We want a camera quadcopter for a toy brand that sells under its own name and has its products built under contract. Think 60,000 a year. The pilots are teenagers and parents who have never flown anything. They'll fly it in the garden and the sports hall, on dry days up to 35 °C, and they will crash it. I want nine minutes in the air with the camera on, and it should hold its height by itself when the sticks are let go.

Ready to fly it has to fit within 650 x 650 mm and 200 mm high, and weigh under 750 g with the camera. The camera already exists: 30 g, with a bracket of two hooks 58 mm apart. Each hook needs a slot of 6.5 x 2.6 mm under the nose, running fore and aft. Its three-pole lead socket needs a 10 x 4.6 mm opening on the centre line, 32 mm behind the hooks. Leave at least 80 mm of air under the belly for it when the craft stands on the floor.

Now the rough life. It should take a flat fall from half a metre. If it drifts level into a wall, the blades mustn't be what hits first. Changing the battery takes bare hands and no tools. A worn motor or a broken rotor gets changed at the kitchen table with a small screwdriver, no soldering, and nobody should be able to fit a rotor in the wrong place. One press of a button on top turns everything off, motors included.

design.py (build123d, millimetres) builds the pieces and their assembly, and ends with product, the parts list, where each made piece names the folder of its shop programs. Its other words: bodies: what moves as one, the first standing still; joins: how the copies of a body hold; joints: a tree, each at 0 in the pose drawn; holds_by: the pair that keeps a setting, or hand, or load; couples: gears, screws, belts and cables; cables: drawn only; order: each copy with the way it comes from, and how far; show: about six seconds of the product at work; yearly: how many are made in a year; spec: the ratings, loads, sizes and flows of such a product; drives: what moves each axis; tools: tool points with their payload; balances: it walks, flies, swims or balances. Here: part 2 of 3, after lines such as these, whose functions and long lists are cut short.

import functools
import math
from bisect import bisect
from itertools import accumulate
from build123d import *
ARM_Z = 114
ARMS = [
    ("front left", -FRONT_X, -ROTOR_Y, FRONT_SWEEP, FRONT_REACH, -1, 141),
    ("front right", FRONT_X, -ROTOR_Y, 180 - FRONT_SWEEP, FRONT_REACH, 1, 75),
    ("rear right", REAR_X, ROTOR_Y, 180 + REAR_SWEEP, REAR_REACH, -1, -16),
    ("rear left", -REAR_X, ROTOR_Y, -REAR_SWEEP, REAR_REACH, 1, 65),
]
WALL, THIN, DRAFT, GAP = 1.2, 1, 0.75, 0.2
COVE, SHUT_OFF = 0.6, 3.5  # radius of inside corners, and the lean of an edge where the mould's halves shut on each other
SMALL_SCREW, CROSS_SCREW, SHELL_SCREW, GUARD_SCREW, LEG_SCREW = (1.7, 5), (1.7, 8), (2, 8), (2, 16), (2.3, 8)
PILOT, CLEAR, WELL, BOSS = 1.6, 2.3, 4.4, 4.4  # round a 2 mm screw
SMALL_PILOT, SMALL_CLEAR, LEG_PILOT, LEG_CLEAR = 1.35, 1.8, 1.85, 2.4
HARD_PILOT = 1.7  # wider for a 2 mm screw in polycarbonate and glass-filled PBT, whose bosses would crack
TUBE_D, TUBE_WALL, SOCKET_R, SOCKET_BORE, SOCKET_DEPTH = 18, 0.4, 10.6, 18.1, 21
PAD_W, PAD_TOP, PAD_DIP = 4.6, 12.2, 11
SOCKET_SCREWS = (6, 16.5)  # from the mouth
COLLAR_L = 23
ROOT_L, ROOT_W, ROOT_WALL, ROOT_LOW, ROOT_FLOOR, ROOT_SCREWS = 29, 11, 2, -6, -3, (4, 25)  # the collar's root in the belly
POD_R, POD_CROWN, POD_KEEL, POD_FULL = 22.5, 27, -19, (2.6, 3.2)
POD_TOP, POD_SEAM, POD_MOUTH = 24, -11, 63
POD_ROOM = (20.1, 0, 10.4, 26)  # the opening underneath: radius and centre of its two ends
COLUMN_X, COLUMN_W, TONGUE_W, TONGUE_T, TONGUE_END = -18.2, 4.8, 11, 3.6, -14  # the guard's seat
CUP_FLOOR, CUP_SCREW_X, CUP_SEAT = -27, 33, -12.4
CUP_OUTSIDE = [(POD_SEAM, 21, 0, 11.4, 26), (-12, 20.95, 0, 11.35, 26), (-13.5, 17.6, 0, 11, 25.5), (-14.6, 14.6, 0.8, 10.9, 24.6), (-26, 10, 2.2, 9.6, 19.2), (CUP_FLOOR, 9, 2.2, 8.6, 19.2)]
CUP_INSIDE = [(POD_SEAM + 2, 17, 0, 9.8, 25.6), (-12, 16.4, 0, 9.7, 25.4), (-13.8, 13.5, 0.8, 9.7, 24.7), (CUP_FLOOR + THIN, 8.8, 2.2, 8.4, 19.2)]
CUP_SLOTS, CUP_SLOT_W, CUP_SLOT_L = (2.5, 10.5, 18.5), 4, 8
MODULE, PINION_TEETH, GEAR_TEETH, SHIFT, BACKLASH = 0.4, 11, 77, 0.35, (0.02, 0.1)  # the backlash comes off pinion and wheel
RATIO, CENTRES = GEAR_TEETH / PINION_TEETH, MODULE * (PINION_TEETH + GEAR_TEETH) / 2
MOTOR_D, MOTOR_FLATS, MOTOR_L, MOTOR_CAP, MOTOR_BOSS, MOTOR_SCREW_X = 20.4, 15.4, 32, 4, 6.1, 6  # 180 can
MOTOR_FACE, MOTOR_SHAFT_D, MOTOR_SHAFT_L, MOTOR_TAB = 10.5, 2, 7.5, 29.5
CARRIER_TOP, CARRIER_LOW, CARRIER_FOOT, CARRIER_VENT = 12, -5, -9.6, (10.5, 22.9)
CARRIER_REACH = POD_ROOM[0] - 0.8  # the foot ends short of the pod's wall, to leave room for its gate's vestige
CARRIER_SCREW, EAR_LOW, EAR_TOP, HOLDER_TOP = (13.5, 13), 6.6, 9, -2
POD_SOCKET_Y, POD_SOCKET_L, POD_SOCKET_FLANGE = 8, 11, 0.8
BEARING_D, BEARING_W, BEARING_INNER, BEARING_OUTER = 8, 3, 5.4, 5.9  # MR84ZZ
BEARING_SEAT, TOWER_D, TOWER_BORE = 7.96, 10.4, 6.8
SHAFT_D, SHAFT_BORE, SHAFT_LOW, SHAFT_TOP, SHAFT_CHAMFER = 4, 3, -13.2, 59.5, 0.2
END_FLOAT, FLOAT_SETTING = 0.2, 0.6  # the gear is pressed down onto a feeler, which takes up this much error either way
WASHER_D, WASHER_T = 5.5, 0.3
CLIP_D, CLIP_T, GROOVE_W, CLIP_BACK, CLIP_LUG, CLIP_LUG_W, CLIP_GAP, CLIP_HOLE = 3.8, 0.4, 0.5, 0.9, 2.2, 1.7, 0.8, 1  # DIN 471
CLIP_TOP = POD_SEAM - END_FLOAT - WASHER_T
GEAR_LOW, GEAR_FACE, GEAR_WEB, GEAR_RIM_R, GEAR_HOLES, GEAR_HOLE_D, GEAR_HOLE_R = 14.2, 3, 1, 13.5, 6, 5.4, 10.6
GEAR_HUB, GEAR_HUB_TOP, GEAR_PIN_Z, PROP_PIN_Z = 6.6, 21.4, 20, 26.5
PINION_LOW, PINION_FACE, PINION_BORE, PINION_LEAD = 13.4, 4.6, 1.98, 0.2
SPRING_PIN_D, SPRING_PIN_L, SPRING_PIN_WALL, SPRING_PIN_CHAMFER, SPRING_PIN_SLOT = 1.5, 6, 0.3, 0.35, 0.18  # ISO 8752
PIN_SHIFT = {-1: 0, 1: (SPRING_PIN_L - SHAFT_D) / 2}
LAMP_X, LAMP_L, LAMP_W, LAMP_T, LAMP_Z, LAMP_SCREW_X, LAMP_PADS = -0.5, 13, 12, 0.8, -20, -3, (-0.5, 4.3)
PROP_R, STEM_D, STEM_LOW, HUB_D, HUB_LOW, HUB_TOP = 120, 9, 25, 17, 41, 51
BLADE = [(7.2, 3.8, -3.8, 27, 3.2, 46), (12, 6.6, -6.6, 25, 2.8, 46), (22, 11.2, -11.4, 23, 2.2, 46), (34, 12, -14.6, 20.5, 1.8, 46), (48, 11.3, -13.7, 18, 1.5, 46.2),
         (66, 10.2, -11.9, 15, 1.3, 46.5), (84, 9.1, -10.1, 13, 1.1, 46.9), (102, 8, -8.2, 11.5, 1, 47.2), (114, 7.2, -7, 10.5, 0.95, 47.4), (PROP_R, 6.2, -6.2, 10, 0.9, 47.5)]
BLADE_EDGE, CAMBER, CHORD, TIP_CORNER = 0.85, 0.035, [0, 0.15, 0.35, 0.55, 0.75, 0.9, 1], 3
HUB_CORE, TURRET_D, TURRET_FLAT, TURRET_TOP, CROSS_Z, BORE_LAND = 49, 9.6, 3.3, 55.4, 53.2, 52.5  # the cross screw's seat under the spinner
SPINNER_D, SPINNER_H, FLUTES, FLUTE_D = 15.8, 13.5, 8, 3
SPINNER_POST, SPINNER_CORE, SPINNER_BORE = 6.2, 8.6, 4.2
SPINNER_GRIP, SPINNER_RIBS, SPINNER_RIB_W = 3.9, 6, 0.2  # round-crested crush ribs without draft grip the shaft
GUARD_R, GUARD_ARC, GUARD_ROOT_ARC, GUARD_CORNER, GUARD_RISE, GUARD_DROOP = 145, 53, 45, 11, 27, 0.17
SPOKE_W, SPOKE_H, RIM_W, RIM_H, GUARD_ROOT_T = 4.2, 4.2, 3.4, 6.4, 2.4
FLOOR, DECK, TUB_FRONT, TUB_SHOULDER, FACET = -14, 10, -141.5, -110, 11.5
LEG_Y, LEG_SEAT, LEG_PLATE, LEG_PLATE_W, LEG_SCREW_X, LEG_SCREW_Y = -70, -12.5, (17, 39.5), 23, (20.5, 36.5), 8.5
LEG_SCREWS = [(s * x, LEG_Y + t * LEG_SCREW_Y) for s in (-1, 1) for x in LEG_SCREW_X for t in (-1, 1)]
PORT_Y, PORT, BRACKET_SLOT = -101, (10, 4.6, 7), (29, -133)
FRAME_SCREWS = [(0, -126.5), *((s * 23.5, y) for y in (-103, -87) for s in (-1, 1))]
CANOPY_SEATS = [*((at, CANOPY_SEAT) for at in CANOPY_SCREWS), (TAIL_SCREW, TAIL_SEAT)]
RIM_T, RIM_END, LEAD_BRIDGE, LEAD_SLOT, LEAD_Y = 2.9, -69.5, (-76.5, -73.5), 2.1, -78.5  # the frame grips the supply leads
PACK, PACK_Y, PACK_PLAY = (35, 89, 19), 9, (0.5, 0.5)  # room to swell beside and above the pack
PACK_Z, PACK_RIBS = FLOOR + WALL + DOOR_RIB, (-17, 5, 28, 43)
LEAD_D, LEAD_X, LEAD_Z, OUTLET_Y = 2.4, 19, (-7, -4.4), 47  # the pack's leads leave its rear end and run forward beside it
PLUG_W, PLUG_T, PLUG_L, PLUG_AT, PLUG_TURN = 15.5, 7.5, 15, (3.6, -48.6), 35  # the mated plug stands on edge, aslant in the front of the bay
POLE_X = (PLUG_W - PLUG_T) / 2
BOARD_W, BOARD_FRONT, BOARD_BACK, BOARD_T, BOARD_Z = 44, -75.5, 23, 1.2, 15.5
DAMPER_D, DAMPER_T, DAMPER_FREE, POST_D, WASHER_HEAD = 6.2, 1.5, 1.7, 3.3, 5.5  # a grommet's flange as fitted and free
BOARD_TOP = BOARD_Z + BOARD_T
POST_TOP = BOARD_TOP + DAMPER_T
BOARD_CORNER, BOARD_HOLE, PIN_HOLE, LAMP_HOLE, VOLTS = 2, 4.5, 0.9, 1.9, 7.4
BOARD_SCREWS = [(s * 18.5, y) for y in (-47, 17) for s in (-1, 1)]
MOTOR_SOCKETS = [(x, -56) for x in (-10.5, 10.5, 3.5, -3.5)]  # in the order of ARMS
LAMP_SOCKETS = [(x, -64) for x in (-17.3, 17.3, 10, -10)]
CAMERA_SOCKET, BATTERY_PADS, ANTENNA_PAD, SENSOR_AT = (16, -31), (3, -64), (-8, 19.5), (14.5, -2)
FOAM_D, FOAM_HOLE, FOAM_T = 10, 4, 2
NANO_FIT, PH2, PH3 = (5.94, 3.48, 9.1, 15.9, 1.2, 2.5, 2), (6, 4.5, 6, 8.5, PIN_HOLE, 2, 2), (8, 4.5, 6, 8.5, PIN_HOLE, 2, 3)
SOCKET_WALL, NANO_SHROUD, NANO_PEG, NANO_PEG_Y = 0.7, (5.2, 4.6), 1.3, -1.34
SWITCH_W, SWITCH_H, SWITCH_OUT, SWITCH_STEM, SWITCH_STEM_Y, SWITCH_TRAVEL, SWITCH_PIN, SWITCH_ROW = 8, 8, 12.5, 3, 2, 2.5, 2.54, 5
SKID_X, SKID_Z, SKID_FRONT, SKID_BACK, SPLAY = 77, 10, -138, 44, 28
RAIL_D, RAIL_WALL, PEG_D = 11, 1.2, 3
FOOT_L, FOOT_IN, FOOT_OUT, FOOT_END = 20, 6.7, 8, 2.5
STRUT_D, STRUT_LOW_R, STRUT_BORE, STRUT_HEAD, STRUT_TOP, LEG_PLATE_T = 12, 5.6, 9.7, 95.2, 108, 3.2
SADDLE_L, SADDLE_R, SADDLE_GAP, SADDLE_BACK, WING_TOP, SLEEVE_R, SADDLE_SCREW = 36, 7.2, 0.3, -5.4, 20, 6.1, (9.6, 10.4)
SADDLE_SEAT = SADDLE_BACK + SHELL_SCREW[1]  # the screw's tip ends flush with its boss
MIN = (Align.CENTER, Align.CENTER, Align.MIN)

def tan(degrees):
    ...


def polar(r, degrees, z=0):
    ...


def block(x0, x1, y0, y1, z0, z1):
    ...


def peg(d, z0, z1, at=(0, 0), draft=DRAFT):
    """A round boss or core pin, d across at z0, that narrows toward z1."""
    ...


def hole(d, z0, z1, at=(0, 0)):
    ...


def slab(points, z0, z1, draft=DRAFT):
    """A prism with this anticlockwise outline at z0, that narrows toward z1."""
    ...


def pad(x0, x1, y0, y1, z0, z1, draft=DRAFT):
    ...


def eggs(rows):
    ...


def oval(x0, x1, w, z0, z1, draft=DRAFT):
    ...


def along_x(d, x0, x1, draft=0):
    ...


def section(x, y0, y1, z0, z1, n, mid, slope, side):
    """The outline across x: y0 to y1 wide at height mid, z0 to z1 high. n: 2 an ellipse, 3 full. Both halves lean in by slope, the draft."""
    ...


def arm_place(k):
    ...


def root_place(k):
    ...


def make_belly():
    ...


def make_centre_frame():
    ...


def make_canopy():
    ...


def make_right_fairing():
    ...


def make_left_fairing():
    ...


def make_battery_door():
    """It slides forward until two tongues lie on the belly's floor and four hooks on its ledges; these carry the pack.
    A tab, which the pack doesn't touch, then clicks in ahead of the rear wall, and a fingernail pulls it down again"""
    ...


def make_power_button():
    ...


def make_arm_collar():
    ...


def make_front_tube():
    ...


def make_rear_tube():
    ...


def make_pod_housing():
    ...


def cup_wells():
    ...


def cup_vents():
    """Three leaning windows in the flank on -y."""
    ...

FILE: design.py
def make_pod_cup():
    r0, x0, r1, x1 = POD_ROOM
    with BuildPart() as cup:
        add(eggs(CUP_OUTSIDE))
        add(eggs(CUP_INSIDE), mode=Mode.SUBTRACT)
        lip = [eggs([(z, r0 - less, x0, r1 - less, x1) for z in (POD_SEAM - 0.5, POD_SEAM + 1.2)]) for less in (0.15, 1.15)]
        add((lip[0] - lip[1]) & block(-14, 10, -30, 30, -20, 0))  # locates in the housing
        within = eggs([(z, r0 - 0.4, x0, r1 - 0.4, x1) for z, r0, x0, r1, x1 in CUP_OUTSIDE])
        add([peg(WELL + 2.4, POD_SEAM, CUP_FLOOR, (x, 0), -0.6) & within for x in (COLUMN_X, CUP_SCREW_X)])
        # boss and rests of the lamp board
        add(peg(3.8, CUP_FLOOR + 1, LAMP_Z - LAMP_T, (LAMP_SCREW_X, 0)))
        add([pad(LAMP_SCREW_X - 0.6, LAMP_SCREW_X + 0.6, s * 1.5, s * 5.5, CUP_FLOOR + 1, LAMP_Z - LAMP_T) for s in (-1, 1)])
        add(hole(SMALL_PILOT, LAMP_Z, CUP_FLOOR + 1.1, (LAMP_SCREW_X, 0)), mode=Mode.SUBTRACT)
        add([*cup_wells(), *cup_vents(), *(vent.mirror(Plane.XZ) for vent in cup_vents())], mode=Mode.SUBTRACT)
        add([hole(CLEAR, CUP_FLOOR, 0, (x, 0)) for x in (COLUMN_X, CUP_SCREW_X)], mode=Mode.SUBTRACT)
        with BuildSketch(Plane.XY.offset(CUP_FLOOR)):
            with Locations(*[(x, 0) for x in CUP_SLOTS]):
                Rectangle(CUP_SLOT_W, CUP_SLOT_L)
            with Locations((CUP_SLOTS[1], 0)):
                SlotOverall(CUP_SLOTS[2] - CUP_SLOTS[0] + CUP_SLOT_W - 0.2, CUP_SLOT_L - 0.2, mode=Mode.INTERSECT)
        extrude(amount=THIN + 0.5, mode=Mode.SUBTRACT)
    return cup.part


def can(more, z0, z1, draft=0.0):
    """The motor's outline, grown by more at z0."""
    return peg(MOTOR_D + 2 * more, z0, z1, (CENTRES, 0), draft) & pad(0, 40, -MOTOR_FLATS / 2 - more, MOTOR_FLATS / 2 + more, z0, z1, draft)


def carrier_vent(more=0.0):
    """Both flats of the motor lie open to the air that passes from the dome's windows to the cup's slots."""
    return pad(*CARRIER_VENT, -40, 40, CARRIER_LOW, EAR_LOW + more, SHUT_OFF)


def pod_socket_outline(more, z0, z1, draft=0.0):
    """Body and latch shroud of the motor's socket, grown by more at z0."""
    (length, width, *_), (w, out) = NANO_FIT, NANO_SHROUD
    x, y, u, v = (size + more for size in (length / 2, width / 2, w / 2, out))
    return slab([(x, y), (-x, y), (-x, -y), (-u, -y), (-u, -v), (u, -v), (u, -y), (x, -y)], z0, z1, draft)


def make_drive_carrier():
    """One moulding holds the motor and both bearings, and so fixes the gears' centres"""
    x, y = CARRIER_SCREW
    holder = Pos(0, POD_SOCKET_Y) * Rot(0, 0, 180)
    with BuildPart() as carrier:
        add(can(1.35, CARRIER_LOW, CARRIER_TOP, 0.8))
        add(carrier_vent(), mode=Mode.SUBTRACT)
        add([peg(TOWER_D + 0.4, CARRIER_LOW, z, draft=draft) for z, draft in ((CARRIER_TOP, 0.8), (POD_SEAM, 0.6))])
        add(pad(3, 8, -1, 1, CARRIER_LOW, CARRIER_TOP, 0.8))
        with BuildSketch(Plane.XY.offset(EAR_LOW)):  # ears
            with Locations((x, 0)):
                SlotCenterToCenter(2 * y, BOSS, rotation=90)
        extrude(amount=EAR_TOP - EAR_LOW)
        add([peg(BOSS + 0.2, CARRIER_LOW, z, (CUP_SCREW_X, 0)) for z in (POD_SEAM, HOLDER_TOP)])
        add(pad(CENTRES + MOTOR_D / 2 + 0.5, CUP_SCREW_X, -2, 2, CARRIER_LOW, HOLDER_TOP))
        # the foot is trapped between cup and housing
        add(block(-30, -3, -3.2, 3.2, POD_SEAM, CARRIER_FOOT) & hole(2 * CARRIER_REACH, POD_SEAM, 0))
        add(pad(-15.5, -4, -0.6, 0.6, CARRIER_FOOT - 0.5, CARRIER_LOW - 1))
        # a holder for the motor's socket, slit for its leads
        add([holder * pod_socket_outline(THIN, CARRIER_LOW, HOLDER_TOP, DRAFT), pad(-3, 3, 4.2, POD_SOCKET_Y, CARRIER_LOW, HOLDER_TOP)])
        add([holder * pod_socket_outline(-0.03, CARRIER_LOW, HOLDER_TOP), pad(-0.8, 0.8, POD_SOCKET_Y, 20, HOLDER_TOP, CARRIER_LOW)], mode=Mode.SUBTRACT)
        add(can(0.25, CARRIER_LOW, MOTOR_FACE, 0.6), mode=Mode.SUBTRACT)
        add([peg(TOWER_BORE, CARRIER_TOP, POD_SEAM, draft=0.8), hole(BEARING_SEAT, CARRIER_TOP, CARRIER_TOP - BEARING_W), hole(BEARING_SEAT, POD_SEAM, POD_SEAM + BEARING_W)], mode=Mode.SUBTRACT)
        add([peg(BEARING_D + 0.6, z, z + way * 0.3, draft=45) for z, way in ((CARRIER_TOP, -1), (POD_SEAM, 1))], mode=Mode.SUBTRACT)
        add(hole(MOTOR_BOSS + 0.05, 0, CARRIER_TOP, (CENTRES, 0)), mode=Mode.SUBTRACT)
        add([hole(2.2, 0, CARRIER_TOP, (CENTRES + s * MOTOR_SCREW_X, 0)) for s in (-1, 1)], mode=Mode.SUBTRACT)
        add([hole(CLEAR, EAR_LOW, EAR_TOP, (x, s * y)) for s in (-1, 1)], mode=Mode.SUBTRACT)
        add([hole(HARD_PILOT, POD_SEAM, 0, (CUP_SCREW_X, 0)), oval(COLUMN_X - 4, COLUMN_X, 2.2, POD_SEAM, CARRIER_FOOT, 0)], mode=Mode.SUBTRACT)
    return carrier.part


def teeth(count, shift, backlash):
    """Involute teeth of 20 degrees; one tooth points along +x."""
    pitch = MODULE * count / 2
    base, tip, root = pitch * math.cos(math.radians(20)), pitch + MODULE * (1 + shift), pitch - MODULE * (1.25 - shift)
    involute = lambda r: math.tan(a := math.acos(min(base / r, 1))) - a
    half = lambda r: math.degrees((MODULE * (math.pi / 2 + 2 * shift * tan(20)) - backlash) / (2 * pitch) + involute(pitch) - involute(r))
    flank, edges = (root, (root + tip) / 2, tip), []
    for a in (360 * k / count for k in range(count)):
        up, down = [polar(r, a - half(r)) for r in flank], [polar(r, a + half(r)) for r in reversed(flank)]
        edges += [Edge.make_three_point_arc(*up), Edge.make_line(up[-1], down[0]), Edge.make_three_point_arc(*down), Edge.make_line(down[-1], polar(root, a + 360 / count - half(root)))]
    return Face(Wire(edges))


def make_main_gear():
    """Acetal wheel with a square hub, which drives the shaft through a cross pin"""
    web = GEAR_LOW + (GEAR_FACE - GEAR_WEB) / 2
    with BuildPart() as gear:
        with BuildSketch(Plane.XY.offset(GEAR_LOW)):
            add(teeth(GEAR_TEETH, -SHIFT, BACKLASH[1]))
            Circle(GEAR_RIM_R, mode=Mode.SUBTRACT)
        extrude(amount=GEAR_FACE)
        with BuildSketch(Plane.XY.offset(web)):
            Circle(GEAR_RIM_R + 0.5)
            with PolarLocations(GEAR_HOLE_R, GEAR_HOLES):
                Circle(GEAR_HOLE_D / 2, mode=Mode.SUBTRACT)
        extrude(amount=GEAR_WEB)
        add([peg(GEAR_HUB, web, CARRIER_TOP + WASHER_T), pad(-GEAR_HUB / 2, GEAR_HUB / 2, -GEAR_HUB / 2, GEAR_HUB / 2, web, GEAR_HUB_TOP)])
        add([hole(SHAFT_D - 0.08, CARRIER_TOP, GEAR_HUB_TOP), peg(SHAFT_D + 0.56, GEAR_HUB_TOP, GEAR_HUB_TOP - 0.3, draft=45)], mode=Mode.SUBTRACT)
        add(block(-5, 5, -SPRING_PIN_D / 2, SPRING_PIN_D / 2, GEAR_PIN_Z - SPRING_PIN_D / 2 - FLOAT_SETTING, GEAR_HUB_TOP), mode=Mode.SUBTRACT)
    return gear.part


def make_pinion():
    with BuildPart() as pinion:
        with BuildSketch():
            add(teeth(PINION_TEETH, SHIFT, BACKLASH[0]))
            Circle(PINION_BORE / 2, mode=Mode.SUBTRACT)
        extrude(amount=PINION_FACE)
        add(peg(PINION_BORE + 2 * PINION_LEAD, PINION_FACE, PINION_FACE - PINION_LEAD, draft=45), mode=Mode.SUBTRACT)
    return pinion.part


def make_rotor_shaft():
    """A length of stock tube, bought ground to h6"""
    with BuildPart() as shaft:
        add(hole(SHAFT_D, SHAFT_LOW, SHAFT_TOP))
        chamfer(shaft.edges().filter_by(GeomType.CIRCLE), SHAFT_CHAMFER)
        add(hole(SHAFT_D + 1, CLIP_TOP - CLIP_T, CLIP_TOP - CLIP_T + GROOVE_W) - hole(CLIP_D, SHAFT_LOW, 0), mode=Mode.SUBTRACT)
        add(hole(SHAFT_BORE, SHAFT_TOP, SHAFT_LOW), mode=Mode.SUBTRACT)
        add([Pos(0, 0, z) * along_x(SPRING_PIN_D, -3, 3) for z in (GEAR_PIN_Z, PROP_PIN_Z)], mode=Mode.SUBTRACT)
        add(cross_hole(SMALL_CLEAR), mode=Mode.SUBTRACT)
    return shaft.part


def cross_hole(d):
    return Pos(0, 0, CROSS_Z) * Rot(-90, 0, 0) * hole(d, -TURRET_D / 2, TURRET_D / 2)


def camber_line(row, hand, lift=lambda t: 0):
    """Points across the blade from its trailing to its leading edge."""
    r, lead, trail, angle, _, z = row
    return [Vector(r, hand * (y := trail + (lead - trail) * t), z + y * tan(angle) + CAMBER * (lead - trail) * (4 * t * (1 - t) - 0.6) + lift(t)) for t in CHORD]


def blade_section(row, hand):
    swell = lambda t: (BLADE_EDGE + (row[4] - BLADE_EDGE) * math.sin(math.pi * t ** 1.5)) / 2
    upper, lower = camber_line(row, hand, swell), camber_line(row, hand, lambda t: -swell(t))
    spline = lambda points: Edge.make_spline(points, parameters=CHORD)
    return Wire([spline(upper), Edge.make_line(upper[-1], lower[-1]), spline(lower), Edge.make_line(lower[0], upper[0])])


def propeller(hand):
    """The pin in its stem drives it; a screw across turret and shaft keeps it on, in shear and without preload."""
    half, shift, corner = SPRING_PIN_L / 2 + GAP, PIN_SHIFT[hand], (PROP_R - TIP_CORNER, BLADE[-2][1] - TIP_CORNER - 0.1)
    with BuildPart() as prop:
        middle = (HUB_LOW + HUB_TOP) / 2
        add([peg(HUB_D, middle, z, draft=1.5) for z in (HUB_LOW, HUB_TOP)])
        tip = block(corner[0], PROP_R + 1, corner[1], 20, HUB_LOW, HUB_TOP) - hole(2 * TIP_CORNER + 0.1, HUB_LOW, HUB_TOP, corner)
        blade = Solid.make_loft([blade_section(row, hand) for row in BLADE]).cut(tip, tip.mirror(Plane.XZ))
        add([blade, Rot(0, 0, 180) * blade])
        add(peg(HUB_D - 3, HUB_LOW, HUB_CORE) - pad(-10, 10, -1.3, 1.3, HUB_CORE + 1, HUB_LOW - 1), mode=Mode.SUBTRACT)  # cored from below
        add(peg(STEM_D + 0.3, HUB_CORE + 0.5, STEM_LOW, draft=0.6))
        add(peg(TURRET_D, HUB_TOP, TURRET_TOP) & pad(-6, 6, -6, TURRET_FLAT + 0.03, HUB_TOP, TURRET_TOP))
        # the bore fits the shaft on a short land and on three ribs, and tapers between them
        ribs = [Rot(0, 0, a) * block(-0.4, 0.4, 0, STEM_D, STEM_LOW, TURRET_TOP) for a in (0, 120, 240)]
        add([hole(SHAFT_D + 0.04, STEM_LOW, TURRET_TOP), peg(SHAFT_D + 0.12, BORE_LAND, STEM_LOW, draft=-0.55).cut(*ribs)], mode=Mode.SUBTRACT)
        add([peg(SHAFT_D + 0.8, STEM_LOW, STEM_LOW + 0.4, draft=45), cross_hole(SMALL_PILOT)], mode=Mode.SUBTRACT)
        add(block(0 if shift else -half, STEM_D if shift else half, -SPRING_PIN_D / 2 - 0.02, SPRING_PIN_D / 2 + 0.02, STEM_LOW, PROP_PIN_Z + SPRING_PIN_D / 2), mode=Mode.SUBTRACT)
    return prop.part


def make_clockwise_propeller():
    return propeller(-1)


def make_anticlockwise_propeller():
    return propeller(1)


def make_spinner():
    """It covers the propeller's cross screw, and is pushed on the shaft's end until it meets the hub."""
    r, h, post, bore, mouth = SPINNER_D / 2, SPINNER_H, SPINNER_POST / 2, SPINNER_BORE / 2, TURRET_TOP - HUB_TOP + 0.4
    with BuildPart() as spinner:
        with BuildSketch(Plane.XZ):
            with BuildLine():
                ThreePointArc((r, 0), (r - 1.2, h / 2 - 0.4), (2.9, h - 1.2))
                RadiusArc((2.9, h - 1.2), (0.6, h), -3.9)
                Polyline((0.6, h), (0, h), (0, h - 1.5), (bore - 0.3, h - 1.8), (bore - 0.04, SPINNER_CORE + 0.4), (bore, mouth),
                         (post, mouth), (post + 0.1, SPINNER_CORE), (4.2, SPINNER_CORE))
                ThreePointArc((4.2, SPINNER_CORE), (5.5, 4.6), (r - 1.5, 0))
                Line((r - 1.5, 0), (r, 0))
            make_face()
        revolve()
        with BuildSketch(Plane.XY.offset(mouth)):
            with PolarLocations(SPINNER_GRIP / 2 + SPINNER_RIB_W, SPINNER_RIBS):
                SlotOverall(2 * SPINNER_RIB_W, SPINNER_RIB_W)
        extrude(amount=h - 2 - mouth)
        add(peg(SPINNER_BORE + 0.6, mouth, mouth + 0.6, draft=45), mode=Mode.SUBTRACT)
        flute = Pos(r + FLUTE_D / 2 - 0.25, 0, 0) * Rot(0, -12, 0) * hole(FLUTE_D, -1, h)
        add([Rot(0, 0, 360 * k / FLUTES + 20) * flute for k in range(FLUTES)], mode=Mode.SUBTRACT)
    return spinner.part


def guard_height(x, y):
    """The guard is a shallow bowl that leans down and away from the pod."""
    return GUARD_RISE * (max(math.hypot(x, y) - POD_R, 0) / (GUARD_R - POD_R)) ** 2.2 + GUARD_DROOP * min(x + POD_R, 0)


def guard_bar(path):
    """A rounded bar through (point, direction, width, height)."""
    places = [Plane((p.X, p.Y, guard_height(p.X, p.Y)), x_dir=way, z_dir=(0, 0, 1)) for p, way, _, _ in path]
    return Solid.make_loft([at * section(0, -w / 2, w / 2, -h / 2, h / 2, 3.4, 0, tan(3), 0) for at, (_, _, w, h) in zip(places, path)])


def make_guard():
    root, corner = polar(POD_R + 1.6, 180 - GUARD_ROOT_ARC), polar(GUARD_R - GUARD_CORNER, 180 - GUARD_ARC + 4)
    aim = math.degrees(math.atan2(*reversed(tuple(corner - root)[:2]))) - math.degrees(math.asin(GUARD_CORNER / (corner - root).length))
    bend = corner + polar(GUARD_CORNER, aim - 90)
    rim_start = 180 - GUARD_ARC + 4
    # one side of the loop: spoke, corner and rim
    side = [(root + (bend - root) * t, polar(1, aim), SPOKE_W, SPOKE_H) for t in (0, 0.15, 0.3, 0.45, 0.6, 0.73, 0.84, 0.93)]
    for t in (0, 0.33, 0.67, 1):
        a = aim - 90 + (rim_start - aim + 90) * t
        side.append((corner + polar(GUARD_CORNER, a), polar(1, a + 90), SPOKE_W + (RIM_W - SPOKE_W) * t, SPOKE_H + (RIM_H - 0.8 - SPOKE_H) * t))
    side += [(polar(GUARD_R, a), polar(1, a + 90), RIM_W, RIM_H - 0.8 * (180 - a) / (180 - rim_start)) for a in (134, 139, 146, 154, 162, 171, 180)]
    loop = side + [(Vector(p.X, -p.Y), Vector(-way.X, way.Y), w, h) for p, way, w, h in side[-2::-1]]
    # the middle spoke flares into the rim
    spoke = [(Vector(-root.length - (GUARD_R - root.length) * k / 24, 0), Vector(-1, 0), SPOKE_W + 4.5 * (k / 24) ** 24, SPOKE_H) for k in range(25)]
    with BuildPart() as guard:
        with BuildSketch(Plane.XZ):  # the root lies against the pod
            inner = POD_R + 0.25
            Polygon((inner, 0), (inner + 0.05, -2.4), (inner + GUARD_ROOT_T - 0.2, -2.4), (inner + GUARD_ROOT_T, 0), (inner + GUARD_ROOT_T - 0.2, 2.4), (inner + 0.05, 2.4), align=None)
        arc = GUARD_ROOT_ARC + 7
        add(Rot(0, 0, 180 - arc) * revolve(revolution_arc=2 * arc, mode=Mode.PRIVATE))
        add(block(-POD_R - 0.6, TONGUE_END, -TONGUE_W / 2, TONGUE_W / 2, -TONGUE_T / 2, TONGUE_T / 2) & hole(2 * POD_R + 2, -5, 5))
        add([guard_bar(loop), guard_bar(spoke)])
        add(hole(PILOT, -5, 5, (COLUMN_X, 0)), mode=Mode.SUBTRACT)
    return guard.part


# ======== Landing gear

SKID = Location((SKID_X, LEG_Y, SKID_Z - ARM_Z), (0, -SPLAY, 0))  # the right leg, in the fuselage
ACROSS = Rot(0, 90, 0)  # turns z into the leg's x, and x into its -z


def across(d, x0, x1, y, z, draft=DRAFT):
    return ACROSS * peg(d, x0, x1, (-z, y), draft)


def below_plate(z=LEG_SEAT - LEG_PLATE_T):
    return SKID.inverse() * block(-50, 150, -150, 0, -150, z)


def strut_head():
    """Fills the corner under the plate's overhang."""
    return ACROSS * (pad(-120, -STRUT_HEAD, -10, 10, 0, 10, SHUT_OFF) & pad(-120, 0, -STRUT_D / 2, STRUT_D / 2, 0, 10, -1)) & leg_plate(20)


def half_saddle(way):
    """Half of the sleeve round the rail, on the side of x that way gives."""
    return (Rot(90, 0, 0) * hole(2 * SADDLE_R, -SADDLE_L, SADDLE_L)) & (ACROSS * pad(-10, 10, -SADDLE_L / 2, SADDLE_L / 2, 0, way * 10, 1))


def wings(s):
    corners = [(-RAIL_D / 2, s * (SADDLE_L / 2 - 0.3)), (-SADDLE_SCREW[1], s * (SADDLE_L / 2 - 2)), (-WING_TOP, s * (SLEEVE_R + 0.15)), (-RAIL_D / 2, s * (SLEEVE_R + 0.15))]
    return corners[::s]


def rail_seat():
    return Rot(90, 0, 0) * hole(RAIL_D, -SADDLE_L, SADDLE_L)


def leg_plate(thick=LEG_PLATE_T):
    return SKID.inverse() * pad(*LEG_PLATE, LEG_Y - LEG_PLATE_W / 2, LEG_Y + LEG_PLATE_W / 2, LEG_SEAT, LEG_SEAT - thick, 2)


def strut_bore():
    """The strut is cored from the plate"""
    return peg(STRUT_BORE, STRUT_TOP, SADDLE_R + 2, draft=0.55)


def plate_notches(outward):
    """For the screws: open toward the craft's middle, or away from it."""
    ends = (LEG_SCREW_X[1], LEG_PLATE[1] + 2) if outward else (LEG_PLATE[0] - 2, LEG_SCREW_X[0])
    notch = oval(*ends, LEG_CLEAR, *((LEG_SEAT - LEG_PLATE_T, LEG_SEAT) if outward else (LEG_SEAT, LEG_SEAT - LEG_PLATE_T)), -2)
    return [SKID.inverse() * Pos(0, LEG_Y + s * LEG_SCREW_Y) * notch for s in (-1, 1)]


def make_leg():
    y, z = SADDLE_SCREW
    with BuildPart() as leg:
        add([Solid.make_cone(STRUT_LOW_R, STRUT_D / 2, STRUT_HEAD), hole(STRUT_D, STRUT_HEAD, STRUT_TOP) & below_plate(), strut_head() & below_plate()])
        add(hole(2 * SLEEVE_R, 0, WING_TOP + 2))  # the strut steps out into the saddle's sleeve
        add(ACROSS * pad(-SADDLE_R - 0.4, 10, -10, 10, 0, 10, -1.5), mode=Mode.SUBTRACT)
        add([half_saddle(-1), *(ACROSS * slab(wings(s), 0, -1.6, 0) for s in (-1, 1))])
        add(ACROSS * block(-WING_TOP, -SADDLE_R + 1, -SLEEVE_R - 0.25, SLEEVE_R + 0.25, -1.6, 0))
        add([across(BOSS + 0.2, -0.5, SADDLE_BACK, s * y, z) for s in (-1, 1)])
        add(rail_seat(), mode=Mode.SUBTRACT)
        add(across(PEG_D - 0.1, -RAIL_D / 2 - 0.5, -RAIL_D / 2 + 2.2, 0, 0, 0))  # sets the rail lengthwise
        add([across(HARD_PILOT, 1, SADDLE_BACK - 1, s * y, z, 0) for s in (-1, 1)], mode=Mode.SUBTRACT)
        add(leg_plate())
        add([strut_bore(), *plate_notches(False), *plate_notches(True)], mode=Mode.SUBTRACT)
    return leg.part


def make_saddle_cap():
    y, z = SADDLE_SCREW
    with BuildPart() as cap:
        add([half_saddle(1), *(ACROSS * slab(wings(s), 0, 1.8, 0) for s in (-1, 1))])
        add([across(6.6, 0, 4, s * y, z, 2) for s in (-1, 1)])
        add([rail_seat(), block(-1, SADDLE_GAP, -30, 30, -30, 30)], mode=Mode.SUBTRACT)  # a gap, so that the screws squeeze the rail
        add([across(WELL, 5, SADDLE_SEAT, s * y, z) for s in (-1, 1)] + [across(CLEAR, -1, 3, s * y, z, 0) for s in (-1, 1)], mode=Mode.SUBTRACT)
    return cap.part


RAIL_L, RAIL_PEG = SKID_BACK - SKID_FRONT - 2 * FOOT_END, LEG_Y - SKID_FRONT - FOOT_END


def make_skid_rail():
    with BuildPart() as rail:
        with BuildSketch():
            Circle(RAIL_D / 2)
            Circle(RAIL_D / 2 - RAIL_WALL, mode=Mode.SUBTRACT)
        extrude(amount=RAIL_L)
        add(Pos(0, 0, RAIL_PEG) * along_x(PEG_D, 0, -RAIL_D), mode=Mode.SUBTRACT)  # for the leg's peg
    return rail.part


def foot_outline(z, out, high, flat):
    """A D with its flat toward the middle of the craft."""
    back = [(out - high, -high, z), (-flat, -high, z), (-flat, high, z), (out - high, high, z)]
    outline = Face(Wire([*(Edge.make_line(a, b) for a, b in zip(back, back[1:])), Edge.make_three_point_arc(back[-1], (out, 0, z), back[0])]))
    return outline.fillet_2d(1.5, outline.vertices().group_by(Axis.X)[0]).outer_wire()


def make_foot():
    with BuildPart() as foot:
        rows = [(0, FOOT_OUT, SKID_Z, FOOT_IN), (FOOT_L - 6, FOOT_OUT - 0.3, SKID_Z - 0.3, FOOT_IN - 0.15), (FOOT_L, RAIL_D / 2 + 1.2, RAIL_D / 2 + 1.4, FOOT_IN - 0.25)]
        add(Solid.make_loft([foot_outline(*row) for row in rows], ruled=True))
        add([hole(RAIL_D - 0.5, FOOT_END, FOOT_L), peg(RAIL_D + 0.3, FOOT_L, FOOT_L - 0.4, draft=45)], mode=Mode.SUBTRACT)
    return foot.part


# ======== Boards

def socket_pins(at, size):
    *_, pitch, count = size
    return [(at[0] + (k - (count - 1) / 2) * pitch, at[1]) for k in range(count)]


SOCKETS = [*((at, NANO_FIT) for at in MOTOR_SOCKETS), *((at, PH2) for at in LAMP_SOCKETS), (CAMERA_SOCKET, PH3)]
SWITCH_PINS = [(k * SWITCH_PIN, s * SWITCH_ROW / 2) for s in (-1, 1) for k in (-1, 0, 1)]


def make_main_board():
    with BuildPart() as board:
        with BuildSketch():
            with Locations((0, (BOARD_FRONT + BOARD_BACK) / 2)):
                RectangleRounded(BOARD_W, BOARD_BACK - BOARD_FRONT, BOARD_CORNER)
            with Locations(*BOARD_SCREWS):
                Circle(BOARD_HOLE / 2, mode=Mode.SUBTRACT)
            with Locations(ANTENNA_PAD, *SWITCH_PINS):
                Circle(PIN_HOLE / 2, mode=Mode.SUBTRACT)
            for at, size in SOCKETS:
                with Locations(*socket_pins(at, size)):
                    Circle(size[4] / 2, mode=Mode.SUBTRACT)
            with Locations(*[(x, y + NANO_PEG_Y) for x, y in MOTOR_SOCKETS]):
                Circle(NANO_PEG / 2, mode=Mode.SUBTRACT)
        extrude(amount=BOARD_T)
    return board.part


def make_lamp_board():
    """It lies face down in the cup."""
    with BuildPart() as board:
        with BuildSketch():
            with Locations((LAMP_X, 0)):
                RectangleRounded(LAMP_L, LAMP_W, BOARD_CORNER)
            with Locations((LAMP_SCREW_X, 0)):
                Circle(LAMP_HOLE / 2, mode=Mode.SUBTRACT)
        extrude(amount=LAMP_T)
    return board.part


def make_sensor_collar():
    """It stands round the pressure sensor and carries the cover."""
    with BuildPart() as collar:
        Cylinder(FOAM_D / 2, FOAM_T, align=MIN)
        Hole(FOAM_HOLE / 2)
    return collar.part


def make_sensor_cover():
    """Open cells pass the air's pressure, and keep out light and the rotors' wash."""
    with BuildPart() as cover:
        Cylinder(FOAM_D / 2, FOAM_T, align=MIN)
    return cover.part


# ======== Bought parts

def screw(d, length, head, high, point):
    """Pan head with a cross recess; the shank points to -z."""
    with BuildPart() as part:
        Cylinder(head / 2, high, align=MIN)
        fillet(part.edges().sort_by(Axis.Z)[-1], high * 0.5)
        with Locations((0, 0, high)):
            for a in (0, 90):
                Box(head * 0.55, d * 0.2, high * 1.1, rotation=(0, 0, a), mode=Mode.SUBTRACT)
        add([hole(d, 0, point - length), peg(d, point - length, -length, draft=26)])
    return part.part


def make_tapping_screw(size):
    d, length = size
    return screw(d, length, 1.9 * d, 0.83 * d, 0.8 * d)


def make_board_screw():
    """Its washer head reaches over the post onto the grommet."""
    with BuildPart() as part:
        add([make_tapping_screw(CROSS_SCREW), hole(WASHER_HEAD, 0, 0.5)])
    return part.part


def make_board_damper():
    """Drawn at its free height, from the board's underside."""
    with BuildPart() as grommet:
        add([hole(DAMPER_D, 0, -DAMPER_FREE), hole(BOARD_HOLE, 0, BOARD_T), hole(DAMPER_D, BOARD_T, BOARD_T + DAMPER_FREE)])
        Hole(POST_D / 2)
    return grommet.part


def make_motor_screw():
    return screw(2, 4, 4, 1.6, 0.25)  # ISO 7045 M2 x 4


def make_motor():
    with BuildPart() as motor:
        add(Pos(-CENTRES, 0, 0) * can(0, 0, MOTOR_CAP - MOTOR_L))
        fillet(motor.faces().sort_by(Axis.Z)[-1].edges(), 0.8)
        add(Pos(-CENTRES, 0, 0) * can(-0.3, MOTOR_CAP - MOTOR_L, -MOTOR_L))  # brush cap
        add([hole(MOTOR_BOSS, 0, 1.5), hole(MOTOR_BOSS, -MOTOR_L, -MOTOR_L - 1.5)])
        add(block(-5, -3, -MOTOR_FLATS / 2 - 1, MOTOR_FLATS / 2 + 1, -MOTOR_TAB - 0.2, -MOTOR_TAB + 0.2))  # solder tabs
        add([hole(MOTOR_SHAFT_D + 0.06, 2, -MOTOR_L + 1), *(hole(2, 0, -3.5, (s * MOTOR_SCREW_X, 0)) for s in (-1, 1))], mode=Mode.SUBTRACT)
        add([Pos(0, 0, -23) * Rot(90, 0, 0) * hole(4.5, s * 6, s * 9) for s in (-1, 1)], mode=Mode.SUBTRACT)  # cooling holes
    return motor.part


def make_motor_shaft():
    with BuildPart() as shaft:
        add(hole(MOTOR_SHAFT_D, MOTOR_SHAFT_L, -MOTOR_L + 1.1))
        chamfer(shaft.edges().sort_by(Axis.Z)[-1], 0.2)
    return shaft.part


def make_ring(outside, bore, high):
    with BuildPart() as ring:
        with BuildSketch():
            Circle(outside / 2)
            Circle(bore / 2, mode=Mode.SUBTRACT)
        extrude(amount=high)
    return ring.part

def make_circlip():
    inner, across = CLIP_D / 2, (CLIP_GAP + CLIP_LUG_W) / 2
    with BuildPart() as clip:
        with BuildSketch():
            with Locations((0, 0.2 * CLIP_BACK)):
                Circle(inner + 0.8 * CLIP_BACK)
            with Locations(*[(s * across, -0.6 * inner) for s in (-1, 1)]):
                Rectangle(CLIP_LUG_W, inner + CLIP_LUG, align=(Align.CENTER, Align.MAX))
            Circle(inner + CLIP_LUG, mode=Mode.INTERSECT)
            Circle(inner, mode=Mode.SUBTRACT)
            Rectangle(CLIP_GAP, inner + 2 * CLIP_LUG, align=(Align.CENTER, Align.MAX), mode=Mode.SUBTRACT)
            with Locations(*[(s * across, -math.sqrt((inner + CLIP_LUG - CLIP_HOLE) ** 2 - across ** 2)) for s in (-1, 1)]):
                Circle(CLIP_HOLE / 2, mode=Mode.SUBTRACT)
        extrude(amount=CLIP_T)
    return clip.part


def make_spring_pin():
    with BuildPart() as pin:
        Cylinder(SPRING_PIN_D / 2, SPRING_PIN_L)
        chamfer(pin.edges().filter_by(GeomType.CIRCLE), SPRING_PIN_CHAMFER, 0.5 * SPRING_PIN_WALL)
        Cylinder(SPRING_PIN_D / 2 - SPRING_PIN_WALL, SPRING_PIN_L, mode=Mode.SUBTRACT)
        with Locations((0, -SPRING_PIN_D / 2, 0)):
            Box(SPRING_PIN_SLOT, SPRING_PIN_D, SPRING_PIN_L, mode=Mode.SUBTRACT)
    return pin.part


def make_switch_body():
    with BuildPart() as switch:
        Box(SWITCH_W, SWITCH_W, SWITCH_H, align=MIN)
        chamfer(switch.faces().sort_by(Axis.Z)[-1].edges(), 0.3)
        with Locations((0, 0, SWITCH_H)):
            Box(SWITCH_STEM + 0.2, SWITCH_STEM_Y + 0.2, 3, mode=Mode.SUBTRACT)
        with Locations((0, 0, SWITCH_H - 0.7)):  # room for the stem's foot, which the lip above holds in
            Box(SWITCH_STEM + 1.2, SWITCH_STEM_Y + 1.2, SWITCH_TRAVEL + 1.1, align=(Align.CENTER, Align.CENTER, Align.MAX), mode=Mode.SUBTRACT)
        with Locations(*[(x, y, -1.25) for x, y in SWITCH_PINS]):
            Box(0.6, 0.3, 4.5)
    return switch.part


def make_switch_stem():
    with BuildPart() as stem:
        with Locations((0, 0, SWITCH_H - 1.75)):
            Box(SWITCH_STEM + 1, SWITCH_STEM_Y + 1, 1, align=MIN)
            Box(SWITCH_STEM, SWITCH_STEM_Y, SWITCH_OUT - SWITCH_H + 1.75, align=MIN)
        chamfer(stem.faces().sort_by(Axis.Z)[-1].edges(), 0.3)
    return stem.part


def plug_body(size, top, grip=0.0):
    """With a key on one side, so that it goes in one way round."""
    x, y = size[0] / 2 - SOCKET_WALL + grip, size[1] / 2 - SOCKET_WALL + grip
    return block(-x, x, -y, y, 1.5, top).fuse(block(-0.8, 0.8, -size[1] / 2, 0, 2.5, top))


def make_socket(size):
    with BuildPart() as socket:
        Box(*size[:3], align=MIN)
        add(plug_body(size, size[2]), mode=Mode.SUBTRACT)
        with Locations(*[(x, y, -1) for x, y in socket_pins((0, 0), size)]):
            Box(0.6, 0.6, 4)
        if size == NANO_FIT:  # the shroud that the plug latches into, and the locating peg
            w, out = NANO_SHROUD
            add([block(-w / 2, w / 2, -out, -size[1] / 2, 0, size[2]), hole(NANO_PEG - 0.1, 0.5, -2, (0, NANO_PEG_Y))])
            add(block(0.5 - w / 2, w / 2 - 0.5, 0.5 - out, -size[1] / 2 - 0.3, 2.5, size[2]), mode=Mode.SUBTRACT)
    return socket.part


def make_pod_socket():
    """The motor socket for the end of a lead; its mouth lies where the board socket's does."""
    mouth = NANO_FIT[2]
    with BuildPart() as socket:
        add([pod_socket_outline(0, mouth - POD_SOCKET_L, mouth), pod_socket_outline(0.5, mouth - POD_SOCKET_FLANGE, mouth)])
        add(plug_body(NANO_FIT, mouth), mode=Mode.SUBTRACT)
        add(block(0.5 - NANO_SHROUD[0] / 2, NANO_SHROUD[0] / 2 - 0.5, 0.5 - NANO_SHROUD[1], -NANO_FIT[1] / 2 - 0.3, 2.5, mouth), mode=Mode.SUBTRACT)
    return socket.part


def make_plug(size):
    with BuildPart() as plug:
        add(plug_body(size, size[3], 0.02))
    return plug.part


def make_antenna():
    """A quarter wave, 31 mm, bent forward over the board."""
    with BuildPart() as antenna:
        with BuildLine(Plane.YZ):
            FilletPolyline((0, -2), (0, 6), (-25, 6), radius=2.5)
        with BuildSketch(Plane.XY.offset(-2)):
            Circle(PIN_HOLE / 2 - 0.05)
        sweep()
    return antenna.part


def make_camera_port():
    with BuildPart() as port:
        Box(*PORT, align=MIN)
        Box(PORT[0] - 1.6, PORT[1] - 1.6, PORT[2] - 2, align=MIN, mode=Mode.SUBTRACT)
        with GridLocations(2.5, 0, 3, 1):
            with Locations((0, 0, 1.5)):
                Box(0.6, 0.6, 4, align=MIN)
    return port.part


def make_battery():
    with BuildPart() as pack:
        Box(*PACK, align=MIN)
        fillet(pack.edges().filter_by(Axis.Y), 2.5)
        add(block(PACK[0] / 2 - 1, LEAD_X + LEAD_D / 2, OUTLET_Y - PACK_Y, PACK[1] / 2 - 1.5, LEAD_Z[0] - LEAD_D / 2 - PACK_Z, LEAD_Z[1] + LEAD_D / 2 - PACK_Z))  # the leads' taped outlet
    return pack.part


def make_battery_plug(way):
    """Half of a two-pole plug with 4 mm bullets, along z from the mating face: one pole is a sleeve, the other a nose."""
    x = POLE_X
    with BuildPart() as plug:
        add([hole(PLUG_T, 0, way * PLUG_L, (s * x, 0)) for s in (-1, 1)])
        add([block(-x, x, -1.5, 1.5, way * 2, way * 13), hole(5.8, 0, -way * 8, (way * x, 0))])
        add(hole(5.76, 0, way * 8, (-way * x, 0)), mode=Mode.SUBTRACT)
    return plug.part


# ======== Places

CRAFT = Pos(0, 0, ARM_Z)
UP, DOWN = Rot(0, 0, 0), Rot(180, 0, 0)  # a screw's head above or below the work
FOUR, SIDES = range(4), (-1, 1)
PODS = [CRAFT * arm_place(k) for k in FOUR]
ROOTS = [CRAFT * root_place(k) for k in FOUR]
ROTORS = [PODS[k] * Rot(0, 0, ARMS[k][6] - ARMS[k][3]) for k in FOUR]
MOTORS = [pod * Pos(CENTRES, 0, MOTOR_FACE) for pod in PODS]
PINIONS = [MOTORS[k] * Rot(0, 0, -RATIO * (ARMS[k][6] - ARMS[k][3])) for k in FOUR]
LEGS = [CRAFT * Pos(0, LEG_Y) * Rot(0, 0, turn) * Pos(0, -LEG_Y) * SKID for turn in (180, 0)]
ON_BOARD = CRAFT * Pos(0, 0, BOARD_TOP)
BEARING_Z = (POD_SEAM, CARRIER_TOP - BEARING_W)
PLUG_PLACE = CRAFT * Pos(*PLUG_AT, LEAD_Z[0] + POLE_X) * Rot(0, 0, PLUG_TURN) * Rot(0, 90, 0)
POD_SOCKETS = [pod * Pos(0, POD_SOCKET_Y, CARRIER_LOW - POD_SOCKET_FLANGE + NANO_FIT[2]) * DOWN for pod in PODS]


def socket_screws(place, mouth, way):
    return [place * Pos(mouth + way * s, 0, 0) * side * Pos(0, 0, PAD_TOP) for side in (UP, DOWN) for s in SOCKET_SCREWS]


def rail_place(s):
    """The rail runs from front to back with its hole toward the leg's peg."""
    return Pos(s * SKID_X, SKID_FRONT + FOOT_END, SKID_Z) * Rot(0, 90 - s * (90 + SPLAY), 0) * Rot(-90, 0, 0)


def foot_place(s, y, way):
    return Location(Plane((s * SKID_X, y, SKID_Z), x_dir=(s, 0, 0), z_dir=(0, way, 0)))


if __name__ == "__main__":
    pod, cup, collar, carrier, guard = make_pod_housing(), make_pod_cup(), make_arm_collar(), make_drive_carrier(), make_guard()
    front_tube, rear_tube, gear, pinion, shaft = make_front_tube(), make_rear_tube(), make_main_gear(), make_pinion(), make_rotor_shaft()
    clockwise, anticlockwise, spinner = make_clockwise_propeller(), make_anticlockwise_propeller(), make_spinner()
    leg, saddle_cap, rail, foot, lamp = make_leg(), make_saddle_cap(), make_skid_rail(), make_foot(), make_lamp_board()
    motor, motor_shaft, clip, pin = make_motor(), make_motor_shaft(), make_circlip(), make_spring_pin()
    inner_ring, outer_ring = make_ring(BEARING_INNER, SHAFT_D, BEARING_W), make_ring(BEARING_D, BEARING_OUTER, BEARING_W)
    washer, damper = make_ring(WASHER_D, SHAFT_D + 0.1, WASHER_T), make_board_damper()
    small_screw, cross_screw, shell_screw, guard_screw, leg_screw = map(make_tapping_screw, (SMALL_SCREW, CROSS_SCREW, SHELL_SCREW, GUARD_SCREW, LEG_SCREW))
    motor_screw, board_screw, pod_socket = make_motor_screw(), make_board_screw(), make_pod_socket()
    motor_socket, lamp_socket, motor_plug, lamp_plug = make_socket(NANO_FIT), make_socket(PH2), make_plug(NANO_FIT), make_plug(PH2)
    assembly = Compound(children=[
        CRAFT * make_belly(),  # Belly-1
        CRAFT * make_centre_frame(),  # Centre frame-1
        CRAFT * make_canopy(),  # Canopy-1
        CRAFT * make_left_fairing(),  # Left fairing-1
        CRAFT * make_right_fairing(),  # Right fairing-1
        CRAFT * make_battery_door(),  # Battery door-1
        CRAFT * make_power_button(),  # Power button-1
        *[place * collar for place in ROOTS],  # Arm collar
        *[place * Pos(POD_MOUTH - SOCKET_DEPTH, 0, 0) * front_tube for place in PODS[:2]],  # Front tube
        *[place * Pos(POD_MOUTH - SOCKET_DEPTH, 0, 0) * rear_tube for place in PODS[2:]],  # Rear tube
        *[place * pod for place in PODS],  # Pod housing
        *[place * cup for place in PODS],  # Pod cup
        *[place * guard for place in PODS],  # Guard
        *[place * carrier for place in PODS],  # Drive carrier
        *[place * motor for place in MOTORS],  # Motor
        *[place * motor_shaft for place in PINIONS],  # Motor shaft
        *[place * Pos(0, 0, PINION_LOW - MOTOR_FACE) * pinion for place in PINIONS],  # Pinion
        *[place * gear for place in ROTORS],  # Main gear
        *[place * shaft for place in ROTORS],  # Rotor shaft
        *[place * Pos(0, 0, z) * outer_ring for place in PODS for z in BEARING_Z],  # Bearing outer ring
        *[place * Pos(0, 0, z) * inner_ring for place in ROTORS for z in BEARING_Z],  # Bearing inner ring
        *[place * Pos(0, 0, z) * washer for place in ROTORS for z in (CLIP_TOP, CARRIER_TOP)],  # Thrust washer
        *[place * Pos(0, 0, CLIP_TOP - CLIP_T) * clip for place in ROTORS],  # Shaft clip
        *[ROTORS[k] * Pos(x, 0, z) * Rot(0, 90, 0) * pin for k in FOUR for x, z in ((0, GEAR_PIN_Z), (PIN_SHIFT[ARMS[k][5]], PROP_PIN_Z))],  # Drive pin
        # Like hands stand on the diagonals, so that the craft can steer in yaw.
        *[ROTORS[k] * clockwise for k in FOUR if ARMS[k][5] < 0],  # Clockwise propeller
        *[ROTORS[k] * anticlockwise for k in FOUR if ARMS[k][5] > 0],  # Anticlockwise propeller
        *[place * Pos(0, 0, HUB_TOP) * spinner for place in ROTORS],  # Spinner
        *[place * Pos(0, 0, LAMP_Z) * DOWN * lamp for place in PODS],  # Lamp board
        *[place * leg for place in LEGS],  # Leg
        *[place * saddle_cap for place in LEGS],  # Saddle cap
        *[rail_place(s) * rail for s in SIDES],  # Skid rail
        *[foot_place(s, y, way) * foot for s in SIDES for y, way in ((SKID_FRONT, 1), (SKID_BACK, -1))],  # Foot
        CRAFT * Pos(0, 0, BOARD_Z) * make_main_board(),  # Main board-1
        *[CRAFT * Pos(*at, BOARD_Z) * damper for at in BOARD_SCREWS],  # Board damper
        ON_BOARD * Pos(*SENSOR_AT) * make_sensor_collar(),  # Sensor collar-1
        ON_BOARD * Pos(*SENSOR_AT, FOAM_T) * make_sensor_cover(),  # Sensor cover-1
        ON_BOARD * Pos(*ANTENNA_PAD) * make_antenna(),  # Antenna-1
        ON_BOARD * make_switch_body(),  # Power switch-1
        ON_BOARD * make_switch_stem(),  # Switch stem-1
        *[ON_BOARD * Pos(*at) * motor_socket for at in MOTOR_SOCKETS],  # Motor socket
        *[place * pod_socket for place in POD_SOCKETS],  # Pod socket
        *[place * motor_plug for place in (*(ON_BOARD * Pos(*at) for at in MOTOR_SOCKETS), *POD_SOCKETS)],  # Motor plug
        *[ON_BOARD * Pos(*at) * lamp_socket for at in LAMP_SOCKETS],  # Lamp socket
        *[ON_BOARD * Pos(*at) * lamp_plug for at in LAMP_SOCKETS],  # Lamp plug
        ON_BOARD * Pos(*CAMERA_SOCKET) * make_socket(PH3),  # Camera socket-1
        ON_BOARD * Pos(*CAMERA_SOCKET) * make_plug(PH3),  # Camera plug-1
        CRAFT * Pos(0, PORT_Y, FLOOR) * make_camera_port(),  # Camera port-1
        CRAFT * Pos(0, PACK_Y, PACK_Z) * make_battery(),  # Battery-1
        PLUG_PLACE * make_battery_plug(-1),  # Supply plug-1
        PLUG_PLACE * make_battery_plug(1),  # Battery plug-1
        *[place * small_screw for k in FOUR for place in socket_screws(PODS[k], POD_MOUTH, -1) + socket_screws(ROOTS[k], -COLLAR_L, 1)],  # Tube screw
        *[place * Pos(s * MOTOR_SCREW_X, 0, CARRIER_TOP - MOTOR_FACE) * motor_screw for place in MOTORS for s in SIDES],  # Motor screw
        *[place * Pos(0, TURRET_FLAT, CROSS_Z) * Rot(-90, 0, 0) * cross_screw for place in ROTORS],  # Propeller screw
        *[place * Pos(CARRIER_SCREW[0], s * CARRIER_SCREW[1], EAR_LOW) * DOWN * shell_screw for place in PODS for s in SIDES],  # Carrier screw
        *[place * Pos(CUP_SCREW_X, 0, CUP_SEAT) * DOWN * shell_screw for place in PODS],  # Cup screw
        *[place * Pos(COLUMN_X, 0, CUP_SEAT) * DOWN * guard_screw for place in PODS],  # Guard screw
        *[place * Pos(LAMP_SCREW_X, 0, LAMP_Z) * small_screw for place in PODS],  # Lamp screw
        *[place * Pos(s, 0, ROOT_FLOOR) * leg_screw for place in ROOTS for s in ROOT_SCREWS],  # Collar screw
        *[CRAFT * Pos(x, y, DECK + WALL + WALL * bool(x)) * shell_screw for x, y in FRAME_SCREWS],  # Frame screw
        *[CRAFT * Pos(*at, POST_TOP) * board_screw for at in BOARD_SCREWS],  # Board screw
        *[CRAFT * Pos(*at, seat - WALL) * DOWN * shell_screw for at, seat in CANOPY_SEATS],  # Canopy screw
        *[CRAFT * Pos(*at, LEG_SEAT - LEG_PLATE_T) * DOWN * leg_screw for at in LEG_SCREWS],  # Leg screw
        *[place * Pos(SADDLE_SEAT, s * SADDLE_SCREW[0], SADDLE_SCREW[1]) * ACROSS * shell_screw for place in LEGS for s in SIDES],  # Saddle screw
    ])


# ======== Wiring

def point(place, x=0, y=0, z=0):
    return [round(v, 2) for v in (place * Pos(x, y, z)).position]


def toward(place, x=0, y=0, z=0):
    return [round(v, 4) for v in (place * Pos(x, y, z)).position - place.position]


def cable(d, colour, corners):
    """A lead along these corners, each rounded to four diameters where there is room."""
    points = [Vector(*p) for p in corners]
    ways = [(b - a).normalized() for a, b in zip(points, points[1:])]
    through = [(points[0], ways[0])]
    for a, b, c, into, out in zip(points, points[1:], points[2:], ways, ways[1:]):
        room = [(0.97 if end is points[0] or end is points[-1] else 0.49) * (end - b).length for end in (a, c)]
        cut = min(max(4 * d * tan(into.get_angle(out) / 2), 1.5), *room)
        through += [(b - into * cut, into), (b + out * cut, out)]
    through.append((points[-1], ways[-1]))
    return {"d": d, "finish": f"{colour} pvc", "through": [["frame", [round(v, 2) for v in p], [round(v, 3) for v in way]] for p, way in through]}


def arm_lead(k, pole, d, colour, in_pod, high, socket, size, arch):
    """From the pod through tube and collar, and up through the centre frame to a plug on the board. Pole 0 is plus."""
    side, front, s = math.copysign(1, ARMS[k][1]), k < 2, SIDES[pole]
    x, y = socket_pins(socket, size)[pole]
    corners = [point(PODS[k], *p) for p in in_pod] + [point(PODS[k], 50, s * 0.8, high), point(ROOTS[k], 25 if front else 28, s * 0.8, high + 0.6)]
    if front:
        corners += [point(CRAFT, side * 17.9 + s * 0.8, -109, high + 1), point(CRAFT, side * 17.9 + s * 0.8, -95, high + 1)]
    rise = (side * (11.5 if front else 9) + s * 0.8, -86 + high + (0 if front else 3))
    corners += [point(CRAFT, *rise, high + 2), point(CRAFT, *rise, arch), point(CRAFT, x, y, arch), point(ON_BOARD, x, y, size[3])]
    return cable(d, colour, corners)


def motor_leads(k):
    """Each pole: from the board to the socket in the pod, and from its plug to the motor's tab. The hand swaps the poles in the socket."""
    hand, leads = ARMS[k][5], []
    for pole, colour in enumerate(("red", "blue") if hand < 0 else ("white", "black")):
        way = pole if hand > 0 else 1 - pole
        leads += [arm_lead(k, pole, 1.3, colour, MOTOR_WAYS[way], 0.6, MOTOR_SOCKETS[k], NANO_FIT, 36.6), cable(1.3, colour, [point(PODS[k], *p) for p in PIGTAILS[way]])]
    return leads


def supply_leads(pole, colour):
    """From the plug to the board, and from the plug to the pack. Pole 0 is plus, and the lower one."""
    s, z = SIDES[pole], LEAD_Z[0] + 2 * POLE_X * pole
    on_axis = lambda along: point(PLUG_PLACE, -s * POLE_X, 0, along)
    beside = (LEAD_X - PLUG_AT[0]) / math.cos(math.radians(PLUG_TURN))
    to_board = [*SUPPLY_WAYS[pole], (s * POLE_X, LEAD_Y, SUPPLY_ARCH), (s * BATTERY_PADS[0], BATTERY_PADS[1], SUPPLY_ARCH), (s * BATTERY_PADS[0], BATTERY_PADS[1], BOARD_TOP)]
    to_pack = [(LEAD_X, -29.5, z), (LEAD_X, -19, LEAD_Z[pole])] * pole + [(LEAD_X, OUTLET_Y, LEAD_Z[pole])]
    return [cable(LEAD_D, colour, [on_axis(-PLUG_L), on_axis(-PLUG_L - 4.3), *(point(CRAFT, *p) for p in to_board)]),
            cable(LEAD_D, colour, [on_axis(PLUG_L), on_axis(beside), *(point(CRAFT, *p) for p in to_pack)])]


POLE, TAB_X, TAB_Z = NANO_FIT[5] / 2, CENTRES - 4, MOTOR_FACE - MOTOR_TAB + 0.2
SOCKET_END = CARRIER_LOW - POD_SOCKET_FLANGE + POD_SOCKET_L
PLUG_END = CARRIER_LOW - POD_SOCKET_FLANGE + NANO_FIT[2] - NANO_FIT[3]
MOTOR_WAYS = [[(POLE, POD_SOCKET_Y, SOCKET_END), (POLE, POD_SOCKET_Y, 9.4), (9, 10.6, 9.4), (9, 10.6, -6.2), (24, 9.6, -6.2), (31.5, 5.8, -6.2), (39, 3.6, -0.6)],
              [(-POLE, POD_SOCKET_Y, SOCKET_END), (-POLE, POD_SOCKET_Y, 11.2), (7.6, 12.4, 11.2), (7.6, 12.4, -7.8), (24, 9.6, -7.8), (32, 5.4, -7.8), (39, 2.6, -2.6)]]
PIGTAILS = [[(POLE, POD_SOCKET_Y, PLUG_END), (POLE, POD_SOCKET_Y, -16.4), (7, 9.2, TAB_Z), (TAB_X, 8.6, TAB_Z)],
            [(-POLE, POD_SOCKET_Y, PLUG_END), (-POLE, POD_SOCKET_Y, -18), (4.8, 2.6, -18), (4.8, -6.6, -18), (9.5, -9.8, TAB_Z), (TAB_X, -8.6, TAB_Z)]]
# The lamp's leads, plus first, lie in a bight, so that the cup comes off and hangs aside. The board lies face down, which puts its plus pad on the pod's -y side.
LAMP_WAYS = [[(LAMP_PADS[0], -LAMP_PADS[1], LAMP_Z), (LAMP_PADS[0], -LAMP_PADS[1], -15), (-9.5, -6.5, -11), (-11, -13, -5), (0, -16.5, -5), (25.5, -10.2, -5.6), (33, -6, -4.5), (39, -3, 0.5)],
             [(*LAMP_PADS, LAMP_Z), (*LAMP_PADS, -15.5), (-8.5, 2, -14), (-12, -6, -11.5), (-12.5, -13, -8), (0, -17.5, -7), (25.5, -9.6, -7), (33, -6, -6), (39, -3, -1)]]
# These loops let the mated plug hang 30 below the bay, for two hands to part it.
SUPPLY_WAYS = [[(-11.4, -72, -9), (-9, -96, -9), (-POLE_X, -96, 5.4), (-POLE_X, LEAD_Y, 5.4)],
               [(-11.4, -69, 1), (-11.4, -79, -3), (-11.4, -94, -3), (POLE_X, -94, -3), (POLE_X, LEAD_Y, -2)]]
SUPPLY_ARCH = 31.5

# Supply rails
#   VBAT  7.4 V from the two-cell pack, 12 A in hover and 19 A at full throttle, by 16 AWG leads and the bullet plug to J1; it reaches only the main switch Q6
#   VMOT  7.4 V behind Q6 (60 A, high side), which SW1 turns on; it feeds the motors and F1
#   VSW   7.4 V behind the 1 A fuse F1; 0.4 A for regulator, battery divider, lamps and camera
#   +3V3  3.3 V from U5, 60 mA, for controller U1, inertial sensor U2, pressure sensor U3, radio U4 and shunt amplifier U6
# Loads
#   Motors 1 to 4: 4.7 A each at full throttle, low-side switches Q1 to Q4 with flyback diodes, sockets J2 to J5, 22 AWG pairs in the tubes, a plug in each pod
#     Each returns through a shunt of its own, R31 to R34, that U1 reads through U6 at 0.2 V for each ampere. A blocked motor would draw 16 A: U1 cuts the duty back at 6 A,
#     under the plugs' 6.5 A, and stops all four when one has stood at that limit for half a second
#   Lamps 1 to 4: 14 mA each, switch Q5, sockets J6 to J9, 28 AWG pairs in the tubes
#   Camera: VSW, ground and trigger, socket J10, three 28 AWG leads to the port in the belly
#   Antenna: a quarter-wave wire on J11
#   Stop: SW1 opens Q6, which takes the supply off motors and logic alike; pulling the plug isolates the craft; the pack cuts off a short
CABLES = [
    *[lead for k in FOUR for lead in motor_leads(k)],
    *[arm_lead(k, pole, 0.9, colour, LAMP_WAYS[pole], 2.4, LAMP_SOCKETS[k], PH2, 31) for k in FOUR for pole, colour in enumerate(("yellow", "white"))],
    *[lead for pole, colour in enumerate(("red", "black")) for lead in supply_leads(pole, colour)],
    *[cable(0.9, colour, [point(CRAFT, 2.5 * k, PORT_Y, FLOOR + PORT[2]), point(CRAFT, k, PORT_Y, 1), point(CRAFT, k, -89, 9), point(CRAFT, k, -89, 35), point(CRAFT, k, -48, 35), point(CRAFT, CAMERA_SOCKET[0] + 2 * k, CAMERA_SOCKET[1], 31.5),
                          point(ON_BOARD, CAMERA_SOCKET[0] + 2 * k, CAMERA_SOCKET[1], PH3[3])]) for k, colour in zip((-1, 0, 1), ("red", "black", "yellow"))],
]
